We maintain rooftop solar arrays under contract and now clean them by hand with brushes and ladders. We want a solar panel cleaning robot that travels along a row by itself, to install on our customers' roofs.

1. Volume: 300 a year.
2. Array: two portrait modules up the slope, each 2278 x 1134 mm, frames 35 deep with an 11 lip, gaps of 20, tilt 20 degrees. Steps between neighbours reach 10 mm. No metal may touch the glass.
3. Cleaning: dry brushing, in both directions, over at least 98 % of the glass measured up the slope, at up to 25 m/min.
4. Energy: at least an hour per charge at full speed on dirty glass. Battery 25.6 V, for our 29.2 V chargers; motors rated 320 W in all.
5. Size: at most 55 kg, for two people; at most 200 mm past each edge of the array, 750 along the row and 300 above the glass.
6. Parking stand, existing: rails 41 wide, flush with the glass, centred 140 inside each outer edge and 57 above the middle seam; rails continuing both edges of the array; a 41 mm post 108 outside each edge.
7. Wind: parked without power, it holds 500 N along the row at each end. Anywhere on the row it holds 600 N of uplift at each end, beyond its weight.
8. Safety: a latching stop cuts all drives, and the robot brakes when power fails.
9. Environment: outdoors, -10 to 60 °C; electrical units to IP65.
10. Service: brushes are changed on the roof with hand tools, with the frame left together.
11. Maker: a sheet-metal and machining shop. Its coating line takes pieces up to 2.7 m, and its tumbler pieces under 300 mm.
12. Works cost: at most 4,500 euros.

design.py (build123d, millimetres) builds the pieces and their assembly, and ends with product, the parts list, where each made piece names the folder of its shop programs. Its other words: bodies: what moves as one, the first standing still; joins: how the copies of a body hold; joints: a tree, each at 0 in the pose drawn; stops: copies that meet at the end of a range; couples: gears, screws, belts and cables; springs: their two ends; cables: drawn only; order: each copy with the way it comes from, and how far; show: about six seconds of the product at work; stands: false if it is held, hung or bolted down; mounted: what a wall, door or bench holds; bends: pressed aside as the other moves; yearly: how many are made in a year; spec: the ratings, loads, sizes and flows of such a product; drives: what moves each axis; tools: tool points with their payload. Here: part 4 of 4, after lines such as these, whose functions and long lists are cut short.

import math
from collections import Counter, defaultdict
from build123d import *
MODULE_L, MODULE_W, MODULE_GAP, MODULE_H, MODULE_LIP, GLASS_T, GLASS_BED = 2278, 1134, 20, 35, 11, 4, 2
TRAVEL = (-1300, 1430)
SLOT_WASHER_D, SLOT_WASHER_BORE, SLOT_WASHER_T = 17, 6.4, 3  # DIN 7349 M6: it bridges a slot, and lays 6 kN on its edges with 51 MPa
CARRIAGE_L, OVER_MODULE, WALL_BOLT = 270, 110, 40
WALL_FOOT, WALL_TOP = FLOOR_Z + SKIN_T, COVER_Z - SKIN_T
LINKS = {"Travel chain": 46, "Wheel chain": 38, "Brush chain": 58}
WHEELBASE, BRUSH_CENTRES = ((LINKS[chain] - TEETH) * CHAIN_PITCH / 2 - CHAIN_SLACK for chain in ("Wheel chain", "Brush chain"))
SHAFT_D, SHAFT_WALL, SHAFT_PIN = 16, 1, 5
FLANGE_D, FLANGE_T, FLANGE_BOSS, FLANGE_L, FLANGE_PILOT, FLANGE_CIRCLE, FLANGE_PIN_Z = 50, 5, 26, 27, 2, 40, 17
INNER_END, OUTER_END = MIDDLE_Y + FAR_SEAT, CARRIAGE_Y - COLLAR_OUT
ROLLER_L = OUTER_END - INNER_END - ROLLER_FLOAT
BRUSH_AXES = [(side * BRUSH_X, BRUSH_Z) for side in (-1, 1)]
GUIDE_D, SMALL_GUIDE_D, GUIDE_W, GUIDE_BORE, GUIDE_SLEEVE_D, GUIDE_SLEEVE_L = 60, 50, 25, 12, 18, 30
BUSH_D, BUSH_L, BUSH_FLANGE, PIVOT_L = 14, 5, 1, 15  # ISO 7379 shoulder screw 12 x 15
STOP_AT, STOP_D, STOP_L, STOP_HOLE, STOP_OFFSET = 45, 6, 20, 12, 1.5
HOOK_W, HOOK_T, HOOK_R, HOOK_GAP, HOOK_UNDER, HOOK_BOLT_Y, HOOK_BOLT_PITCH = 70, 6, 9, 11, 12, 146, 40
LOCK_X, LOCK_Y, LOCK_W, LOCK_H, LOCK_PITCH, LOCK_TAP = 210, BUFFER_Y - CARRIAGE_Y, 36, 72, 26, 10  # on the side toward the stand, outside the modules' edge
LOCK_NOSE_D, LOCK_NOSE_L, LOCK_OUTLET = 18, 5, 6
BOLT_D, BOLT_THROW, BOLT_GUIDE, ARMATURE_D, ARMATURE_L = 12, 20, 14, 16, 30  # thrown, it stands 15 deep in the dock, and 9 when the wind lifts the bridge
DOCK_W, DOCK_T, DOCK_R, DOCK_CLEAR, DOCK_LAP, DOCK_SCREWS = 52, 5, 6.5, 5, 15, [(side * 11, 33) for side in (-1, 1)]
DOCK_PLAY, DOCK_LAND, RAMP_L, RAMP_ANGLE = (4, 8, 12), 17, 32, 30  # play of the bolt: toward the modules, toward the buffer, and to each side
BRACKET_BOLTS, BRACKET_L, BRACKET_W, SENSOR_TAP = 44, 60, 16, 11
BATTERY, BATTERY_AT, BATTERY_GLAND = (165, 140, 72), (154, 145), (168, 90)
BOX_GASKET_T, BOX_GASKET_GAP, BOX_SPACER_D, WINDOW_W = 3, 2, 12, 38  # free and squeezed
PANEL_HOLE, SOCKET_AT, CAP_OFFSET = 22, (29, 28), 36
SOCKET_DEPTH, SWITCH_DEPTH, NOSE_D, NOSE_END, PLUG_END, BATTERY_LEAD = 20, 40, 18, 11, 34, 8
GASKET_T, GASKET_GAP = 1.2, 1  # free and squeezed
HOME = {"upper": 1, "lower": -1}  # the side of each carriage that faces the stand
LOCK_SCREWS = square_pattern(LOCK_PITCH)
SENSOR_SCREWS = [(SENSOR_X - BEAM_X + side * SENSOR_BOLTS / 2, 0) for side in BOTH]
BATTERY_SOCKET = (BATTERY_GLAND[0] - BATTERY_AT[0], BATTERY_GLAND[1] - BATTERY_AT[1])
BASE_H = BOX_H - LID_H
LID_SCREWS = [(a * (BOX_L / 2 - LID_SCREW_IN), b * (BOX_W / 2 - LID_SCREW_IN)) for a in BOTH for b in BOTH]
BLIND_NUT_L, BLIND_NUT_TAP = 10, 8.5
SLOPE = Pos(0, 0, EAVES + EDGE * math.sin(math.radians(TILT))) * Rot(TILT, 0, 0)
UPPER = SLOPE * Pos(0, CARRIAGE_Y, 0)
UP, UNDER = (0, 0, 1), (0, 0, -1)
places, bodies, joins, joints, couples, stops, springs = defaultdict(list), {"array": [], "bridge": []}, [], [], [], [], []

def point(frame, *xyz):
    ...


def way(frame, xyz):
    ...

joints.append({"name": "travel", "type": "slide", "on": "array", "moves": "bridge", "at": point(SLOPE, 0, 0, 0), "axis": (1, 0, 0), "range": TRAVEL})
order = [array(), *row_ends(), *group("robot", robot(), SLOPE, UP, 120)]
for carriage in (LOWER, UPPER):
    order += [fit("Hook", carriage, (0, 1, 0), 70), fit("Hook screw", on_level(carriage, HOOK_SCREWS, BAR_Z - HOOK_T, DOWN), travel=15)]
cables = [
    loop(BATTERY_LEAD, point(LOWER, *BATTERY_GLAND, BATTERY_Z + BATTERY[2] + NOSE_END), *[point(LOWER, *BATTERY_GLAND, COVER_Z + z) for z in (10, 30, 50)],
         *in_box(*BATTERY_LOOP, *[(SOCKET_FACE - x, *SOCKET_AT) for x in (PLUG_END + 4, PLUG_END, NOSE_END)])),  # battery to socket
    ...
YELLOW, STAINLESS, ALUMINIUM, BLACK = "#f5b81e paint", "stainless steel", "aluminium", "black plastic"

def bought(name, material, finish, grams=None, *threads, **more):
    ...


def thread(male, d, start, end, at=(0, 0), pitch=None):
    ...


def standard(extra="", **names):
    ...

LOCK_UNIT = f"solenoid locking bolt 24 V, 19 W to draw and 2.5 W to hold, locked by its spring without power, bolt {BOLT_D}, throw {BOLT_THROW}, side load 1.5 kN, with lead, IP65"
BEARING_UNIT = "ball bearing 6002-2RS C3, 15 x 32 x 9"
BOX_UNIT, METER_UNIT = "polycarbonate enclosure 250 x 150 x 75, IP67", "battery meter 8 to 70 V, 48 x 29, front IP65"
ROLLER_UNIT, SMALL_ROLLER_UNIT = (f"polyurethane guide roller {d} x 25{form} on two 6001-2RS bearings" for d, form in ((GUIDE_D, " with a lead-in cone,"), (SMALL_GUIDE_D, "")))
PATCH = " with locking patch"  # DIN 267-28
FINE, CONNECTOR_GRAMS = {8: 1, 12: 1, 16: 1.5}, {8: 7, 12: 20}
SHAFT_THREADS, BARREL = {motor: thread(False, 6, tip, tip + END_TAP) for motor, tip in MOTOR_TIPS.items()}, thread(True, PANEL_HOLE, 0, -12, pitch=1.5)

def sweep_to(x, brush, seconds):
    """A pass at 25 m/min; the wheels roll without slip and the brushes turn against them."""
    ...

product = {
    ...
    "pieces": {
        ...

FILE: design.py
        "Parking lock": bought(LOCK_UNIT, "steel", "zinc steel", 380, *[thread(False, 4, 0, LOCK_TAP, at) for at in LOCK_SCREWS]),
        "Parking bolt": bought(LOCK_UNIT, "stainless steel", STAINLESS, 80),
        "Sprocket": bought("sprocket ISO 606 05B-1, 14 hardened teeth, bore 15 with keyway, zinc plated", "steel", "zinc steel"),
        **{piece: bought(f"roller chain ISO 606 05B-1, {links} links with the connecting link, maintenance-free, nickel plated", "steel", "steel", round(1.6 * links)) for piece, links in LINKS.items()},
        "Bearing outer ring": bought(BEARING_UNIT, "bearing steel 100Cr6", "steel"),
        "Bearing inner ring": bought(BEARING_UNIT, "bearing steel 100Cr6", "steel"),
        "Circlip": bought("circlip DIN 472 32 x 1.2", "stainless spring steel", STAINLESS, flexible=True),
        "Lip seal": bought("radial shaft seal DIN 3760 20 x 32 x 7 NBR", "rubber NBR", "black rubber"),
        "Far lip seal": bought("radial shaft seal 20 x 28 x 4 NBR", "rubber NBR", "black rubber"),
        "Key": bought("parallel key DIN 6885 A 5 x 5 x 16", "stainless steel", STAINLESS),
        "Guide roller": bought(ROLLER_UNIT, "polyurethane", "#e6bd62 plastic", 115),
        "Guide roller sleeve": bought(ROLLER_UNIT, "stainless steel", STAINLESS, 35),
        "Small guide roller": bought(SMALL_ROLLER_UNIT, "polyurethane", "#e6bd62 plastic", 70),
        "Small guide roller sleeve": bought(SMALL_ROLLER_UNIT, "stainless steel", STAINLESS, 35),
        "Arm bush": bought("flanged plain bearing 12 x 14 x 6", "acetal", "grey plastic"),
        "Row-end sensor": bought("magnetic row-end sensor 10 to 30 V NPN, potted, IP67", "PBT", BLACK, 35, *[thread(False, 4, 0, -SENSOR_TAP, at) for at in SENSOR_SCREWS]),
        "Handle": bought("bow handle 160, for M6 screws", "PA6-GF30", BLACK, 105),
        "Battery": bought("LiFePO4 battery pack 25.6 V 15 Ah, 8 cells, with 30 A fuse, protection board, thermistor and keyed socket, IP67", "ABS", "#2456a8 plastic", 2900,
                          thread(True, NOSE_D, BATTERY[2] + 3, BATTERY[2] + NOSE_END, BATTERY_SOCKET, 1)),
        "Control box": bought(BOX_UNIT, "PC", "#eef1f4 plastic", 340, *[thread(False, 4, BASE_H, BASE_H - 12, at) for at in LID_SCREWS]),
        "Box lid": bought("lid of the " + BOX_UNIT, "PC", "#eef1f4 plastic", 200),
        "Lid seal": bought("silicone sealing cord 1.9", "silicone", "grey rubber"),
        "Motor driver": bought("brushless motor driver 18 to 36 V 15 A, Hall inputs, current limit, shorts the windings when off, with keyed plugs", "aluminium", "black paint", 170),
        "Battery meter": bought(METER_UNIT, "ABS", BLACK, 18),
        "Meter display": bought(METER_UNIT, "glass", "#8a9096 plastic"),
        "Meter seal": bought(f"bezel seal 48 x 29, {GASKET_T} thick", "rubber EPDM", "black rubber"),
        "Socket": bought("panel socket, 2 poles, 30 A, keyed, IP67", "zinc", "chrome", 30, BARREL, thread(True, NOSE_D, 3, NOSE_END, pitch=1)),
        "Battery plug": bought("locking plug with screw terminals, 2 shrouded poles, 30 A, keyed, IP67", "PA6", BLACK, 14, thread(False, NOSE_D, 3, NOSE_END, pitch=1)),
        "Socket cap": bought("tethered dust cap", "rubber", "black rubber"),
        "Stop button": bought("emergency stop button 22 mm, latching, normally closed, IP65", "PA6", "red plastic", 45, BARREL),
        "Start button": bought("push button 22 mm, normally open, IP65", "PA6", "green plastic", 25, BARREL),
        "Isolator": bought("rotary isolator switch 22 mm, 2 poles, 30 A 32 V DC, IP65", "PA6", BLACK, 40, BARREL),
        "Panel nut": bought("panel nut M22 x 1.5", "PA6", BLACK, None, thread(False, PANEL_HOLE, 0, 4, pitch=1.5)),
        "Battery gland": {"bought": "GLAND M16", "finish": BLACK},
        **{f"M{d} locknut": bought(f"locknut M{d} x {FINE[d]}", "PA6", BLACK, None, thread(False, d, 0, 4, pitch=FINE[d])) for d in (8, 16)},
        **{piece: bought(f"flat sealing ring for M{d}, {GASKET_T} thick", "rubber EPDM", "black rubber") for piece, d in (("Panel seal", PANEL_HOLE), ("M16 seal", 16), ("M8 seal", 8))},
        "Duct grommet": bought("split oval grommet 62 x 17 x 1.6", "rubber", "black rubber"),
        "Sensor grommet": bought("split grommet 8 x 4.5 x 2", "rubber", "black rubber"),
        "Pivot screw": bought("shoulder screw ISO 7379 12 x 15, M10" + PATCH, "stainless steel", STAINLESS, None, thread(True, 10, -PIVOT_L, -PIVOT_L - 16)),
        "Roller screw": bought("shoulder screw ISO 7379 12 x 30, M10" + PATCH, "stainless steel", STAINLESS, None, thread(True, 10, -GUIDE_SLEEVE_L, -GUIDE_SLEEVE_L - 16)),
        "End washer": bought("washer DIN 440 M6, 22 x 2", "stainless steel", STAINLESS),
        "Slot washer": bought(f"washer DIN 7349 M6, {SLOT_WASHER_D} x {SLOT_WASHER_T}", "stainless steel", STAINLESS),
        "Slot nut": bought("slot nut M5 for slot 6", "stainless steel", STAINLESS, None, thread(False, 5, 0, 4)),
        "Blind nut": bought("blind self-clinching nut M5", "stainless steel", STAINLESS, None, thread(False, 5, -0.9, BLIND_NUT_TAP)),
        "Box spacer": bought(f"spacer {BOX_SPACER_D} x 5.3 x {BOX_GASKET_GAP}", "stainless steel", STAINLESS),
        **{piece: bought(f"spring pin ISO 8752 {d} x {length}", "stainless steel", STAINLESS) for piece, d, length in (("Shaft pin", SHAFT_PIN, FLANGE_BOSS), ("Stop pin", STOP_D, STOP_L))},
        **standard(PATCH, Frame_screw="ISO7380 M6x30", End_screw="ISO7380 M6x16", Plate_screw="ISO7380 M6x20", Bar_screw="ISO7380 M6x12", Housing_screw="ISO7380 M5x12",
                   M5_sheet_screw="ISO7380 M5x8", Box_screw="ISO7380 M5x16", Bracket_screw="ISO7380 M5x8", Sheet_screw="ISO7380 M4x8", Sensor_screw="ISO7380 M4x12",
                   Handle_screw="ISO4762 M6x25", Motor_screw="ISO7380 M5x14", Plug_screw="ISO4762 M5x10", Spigot_screw="ISO4762 M5x8", Flange_screw="ISO4762 M4x12",
                   Board_screw="ISO7045 M3x6", Height_screw="ISO7380 M6x16", Hook_screw="ISO7380 M6x14", Strip_screw="ISO7380 M4x10", Skid_screw="ISO7380 M4x10",
                   Lock_screw="ISO7380 M4x10"),
        **standard(Dock_screw="ISO4762 M6x55", Dock_nut="ISO7040 M6"),
        **standard(Seat_spigot="ISO4762 M5x12", Lid_screw="ISO7045 M4x16", Splice_nut="ISO7040 M6", Seat_nut="ISO7040 M5", Stem_nut="ISO4032 M12", Driver_nut="ISO10511 M4",
                   M4_clinch_nut="CLINCH M4", M5_clinch_nut="CLINCH M5", M6_clinch_nut="CLINCH M6", Standoff="STANDOFF M3x32", Driver_stud="STUD M4x12"),
    },
    "bodies": bodies,
    "joins": joins,
    "joints": joints,
    "stops": stops,
    "couples": couples,
    "springs": springs,
    # Bristles give way to the frames of their row of modules and to the rack's clamps and rails, as they do to the glass.
    "bends": [[f"{piece}-{k}", other] for piece, rows in (("Bristles", (1,) * 4 + (2,) * 4), ("Strip bristles", (1, 2))) for k, row in enumerate(rows, 1)
              for other in (f"Module frame-{row}", f"Module frame-{row + 2}", "Rack-1")],
    "drives": [
        {"joint": "lower drive shaft", "by": ["Travel motor-1", "Travel motor shaft-1"], "rated": 8.5, "peak": 17, "speed": 600, "brake": True},
        {"joint": "left brush", "by": ["Brush motor-1", "Brush motor shaft-1"], "rated": 5.7, "peak": 8, "speed": 1800, "brake": False},
        *[{"joint": end + " bolt", "by": [f"Parking lock-{k}", f"Parking bolt-{k}"], "rated": 4, "peak": 8, "speed": 200} for k, end in enumerate(("lower", "upper"), 1)],
    ],
    "tools": [{"on": "Bristles-1", "at": point(SLOPE, BRUSH_AXES[0][0], INNER_END + ROLLER_L / 4, 0), "payload_kg": 0}],
    "cables": cables,
    "order": order,
    "show": [sweep_to(-500, 1440, 1.2), sweep_to(TRAVEL[1], -4320, 4.6), {"move": {end + " bolt": BOLT_THROW for end in HOME}, "seconds": 0.5}],
    "stands": False,
    "mounted": ["Rack-1"],  # bolted to the roof; the robot lies on the array by its own weight
    # The watts are the motors' rated output; a pass draws 50 to 100. IP65 holds for box, motors, battery and plugs; the carriages only guard and drain
    # A hook is rated for 600 N of uplift beyond the robot's weight, and a lock with its dock for 500 N along the row.
    "spec": {"grams": 47500, "volts": 25.6, "watts": 320, "ip": 65,
             "loads": [{"on": "Hook-2", "newtons": 600, "way": way(UPPER, UNDER), "at": point(UPPER, 0, OVER_MODULE - MODULE_LIP / 2, -MODULE_H - HOOK_UNDER)},
                       {"on": "Parking bolt-2", "newtons": 500, "way": (1, 0, 0), "at": point(UPPER, LOCK_X, LOCK_Y, WALL_FOOT - LOCK_NOSE_L)},
                       {"on": "Dock-2", "newtons": 500, "way": (-1, 0, 0), "at": point(UPPER, TRAVEL[1] + LOCK_X - BOLT_D / 2 - DOCK_PLAY[0], LOCK_Y, WALL_FOOT - LOCK_NOSE_L - DOCK_CLEAR)}]},
}
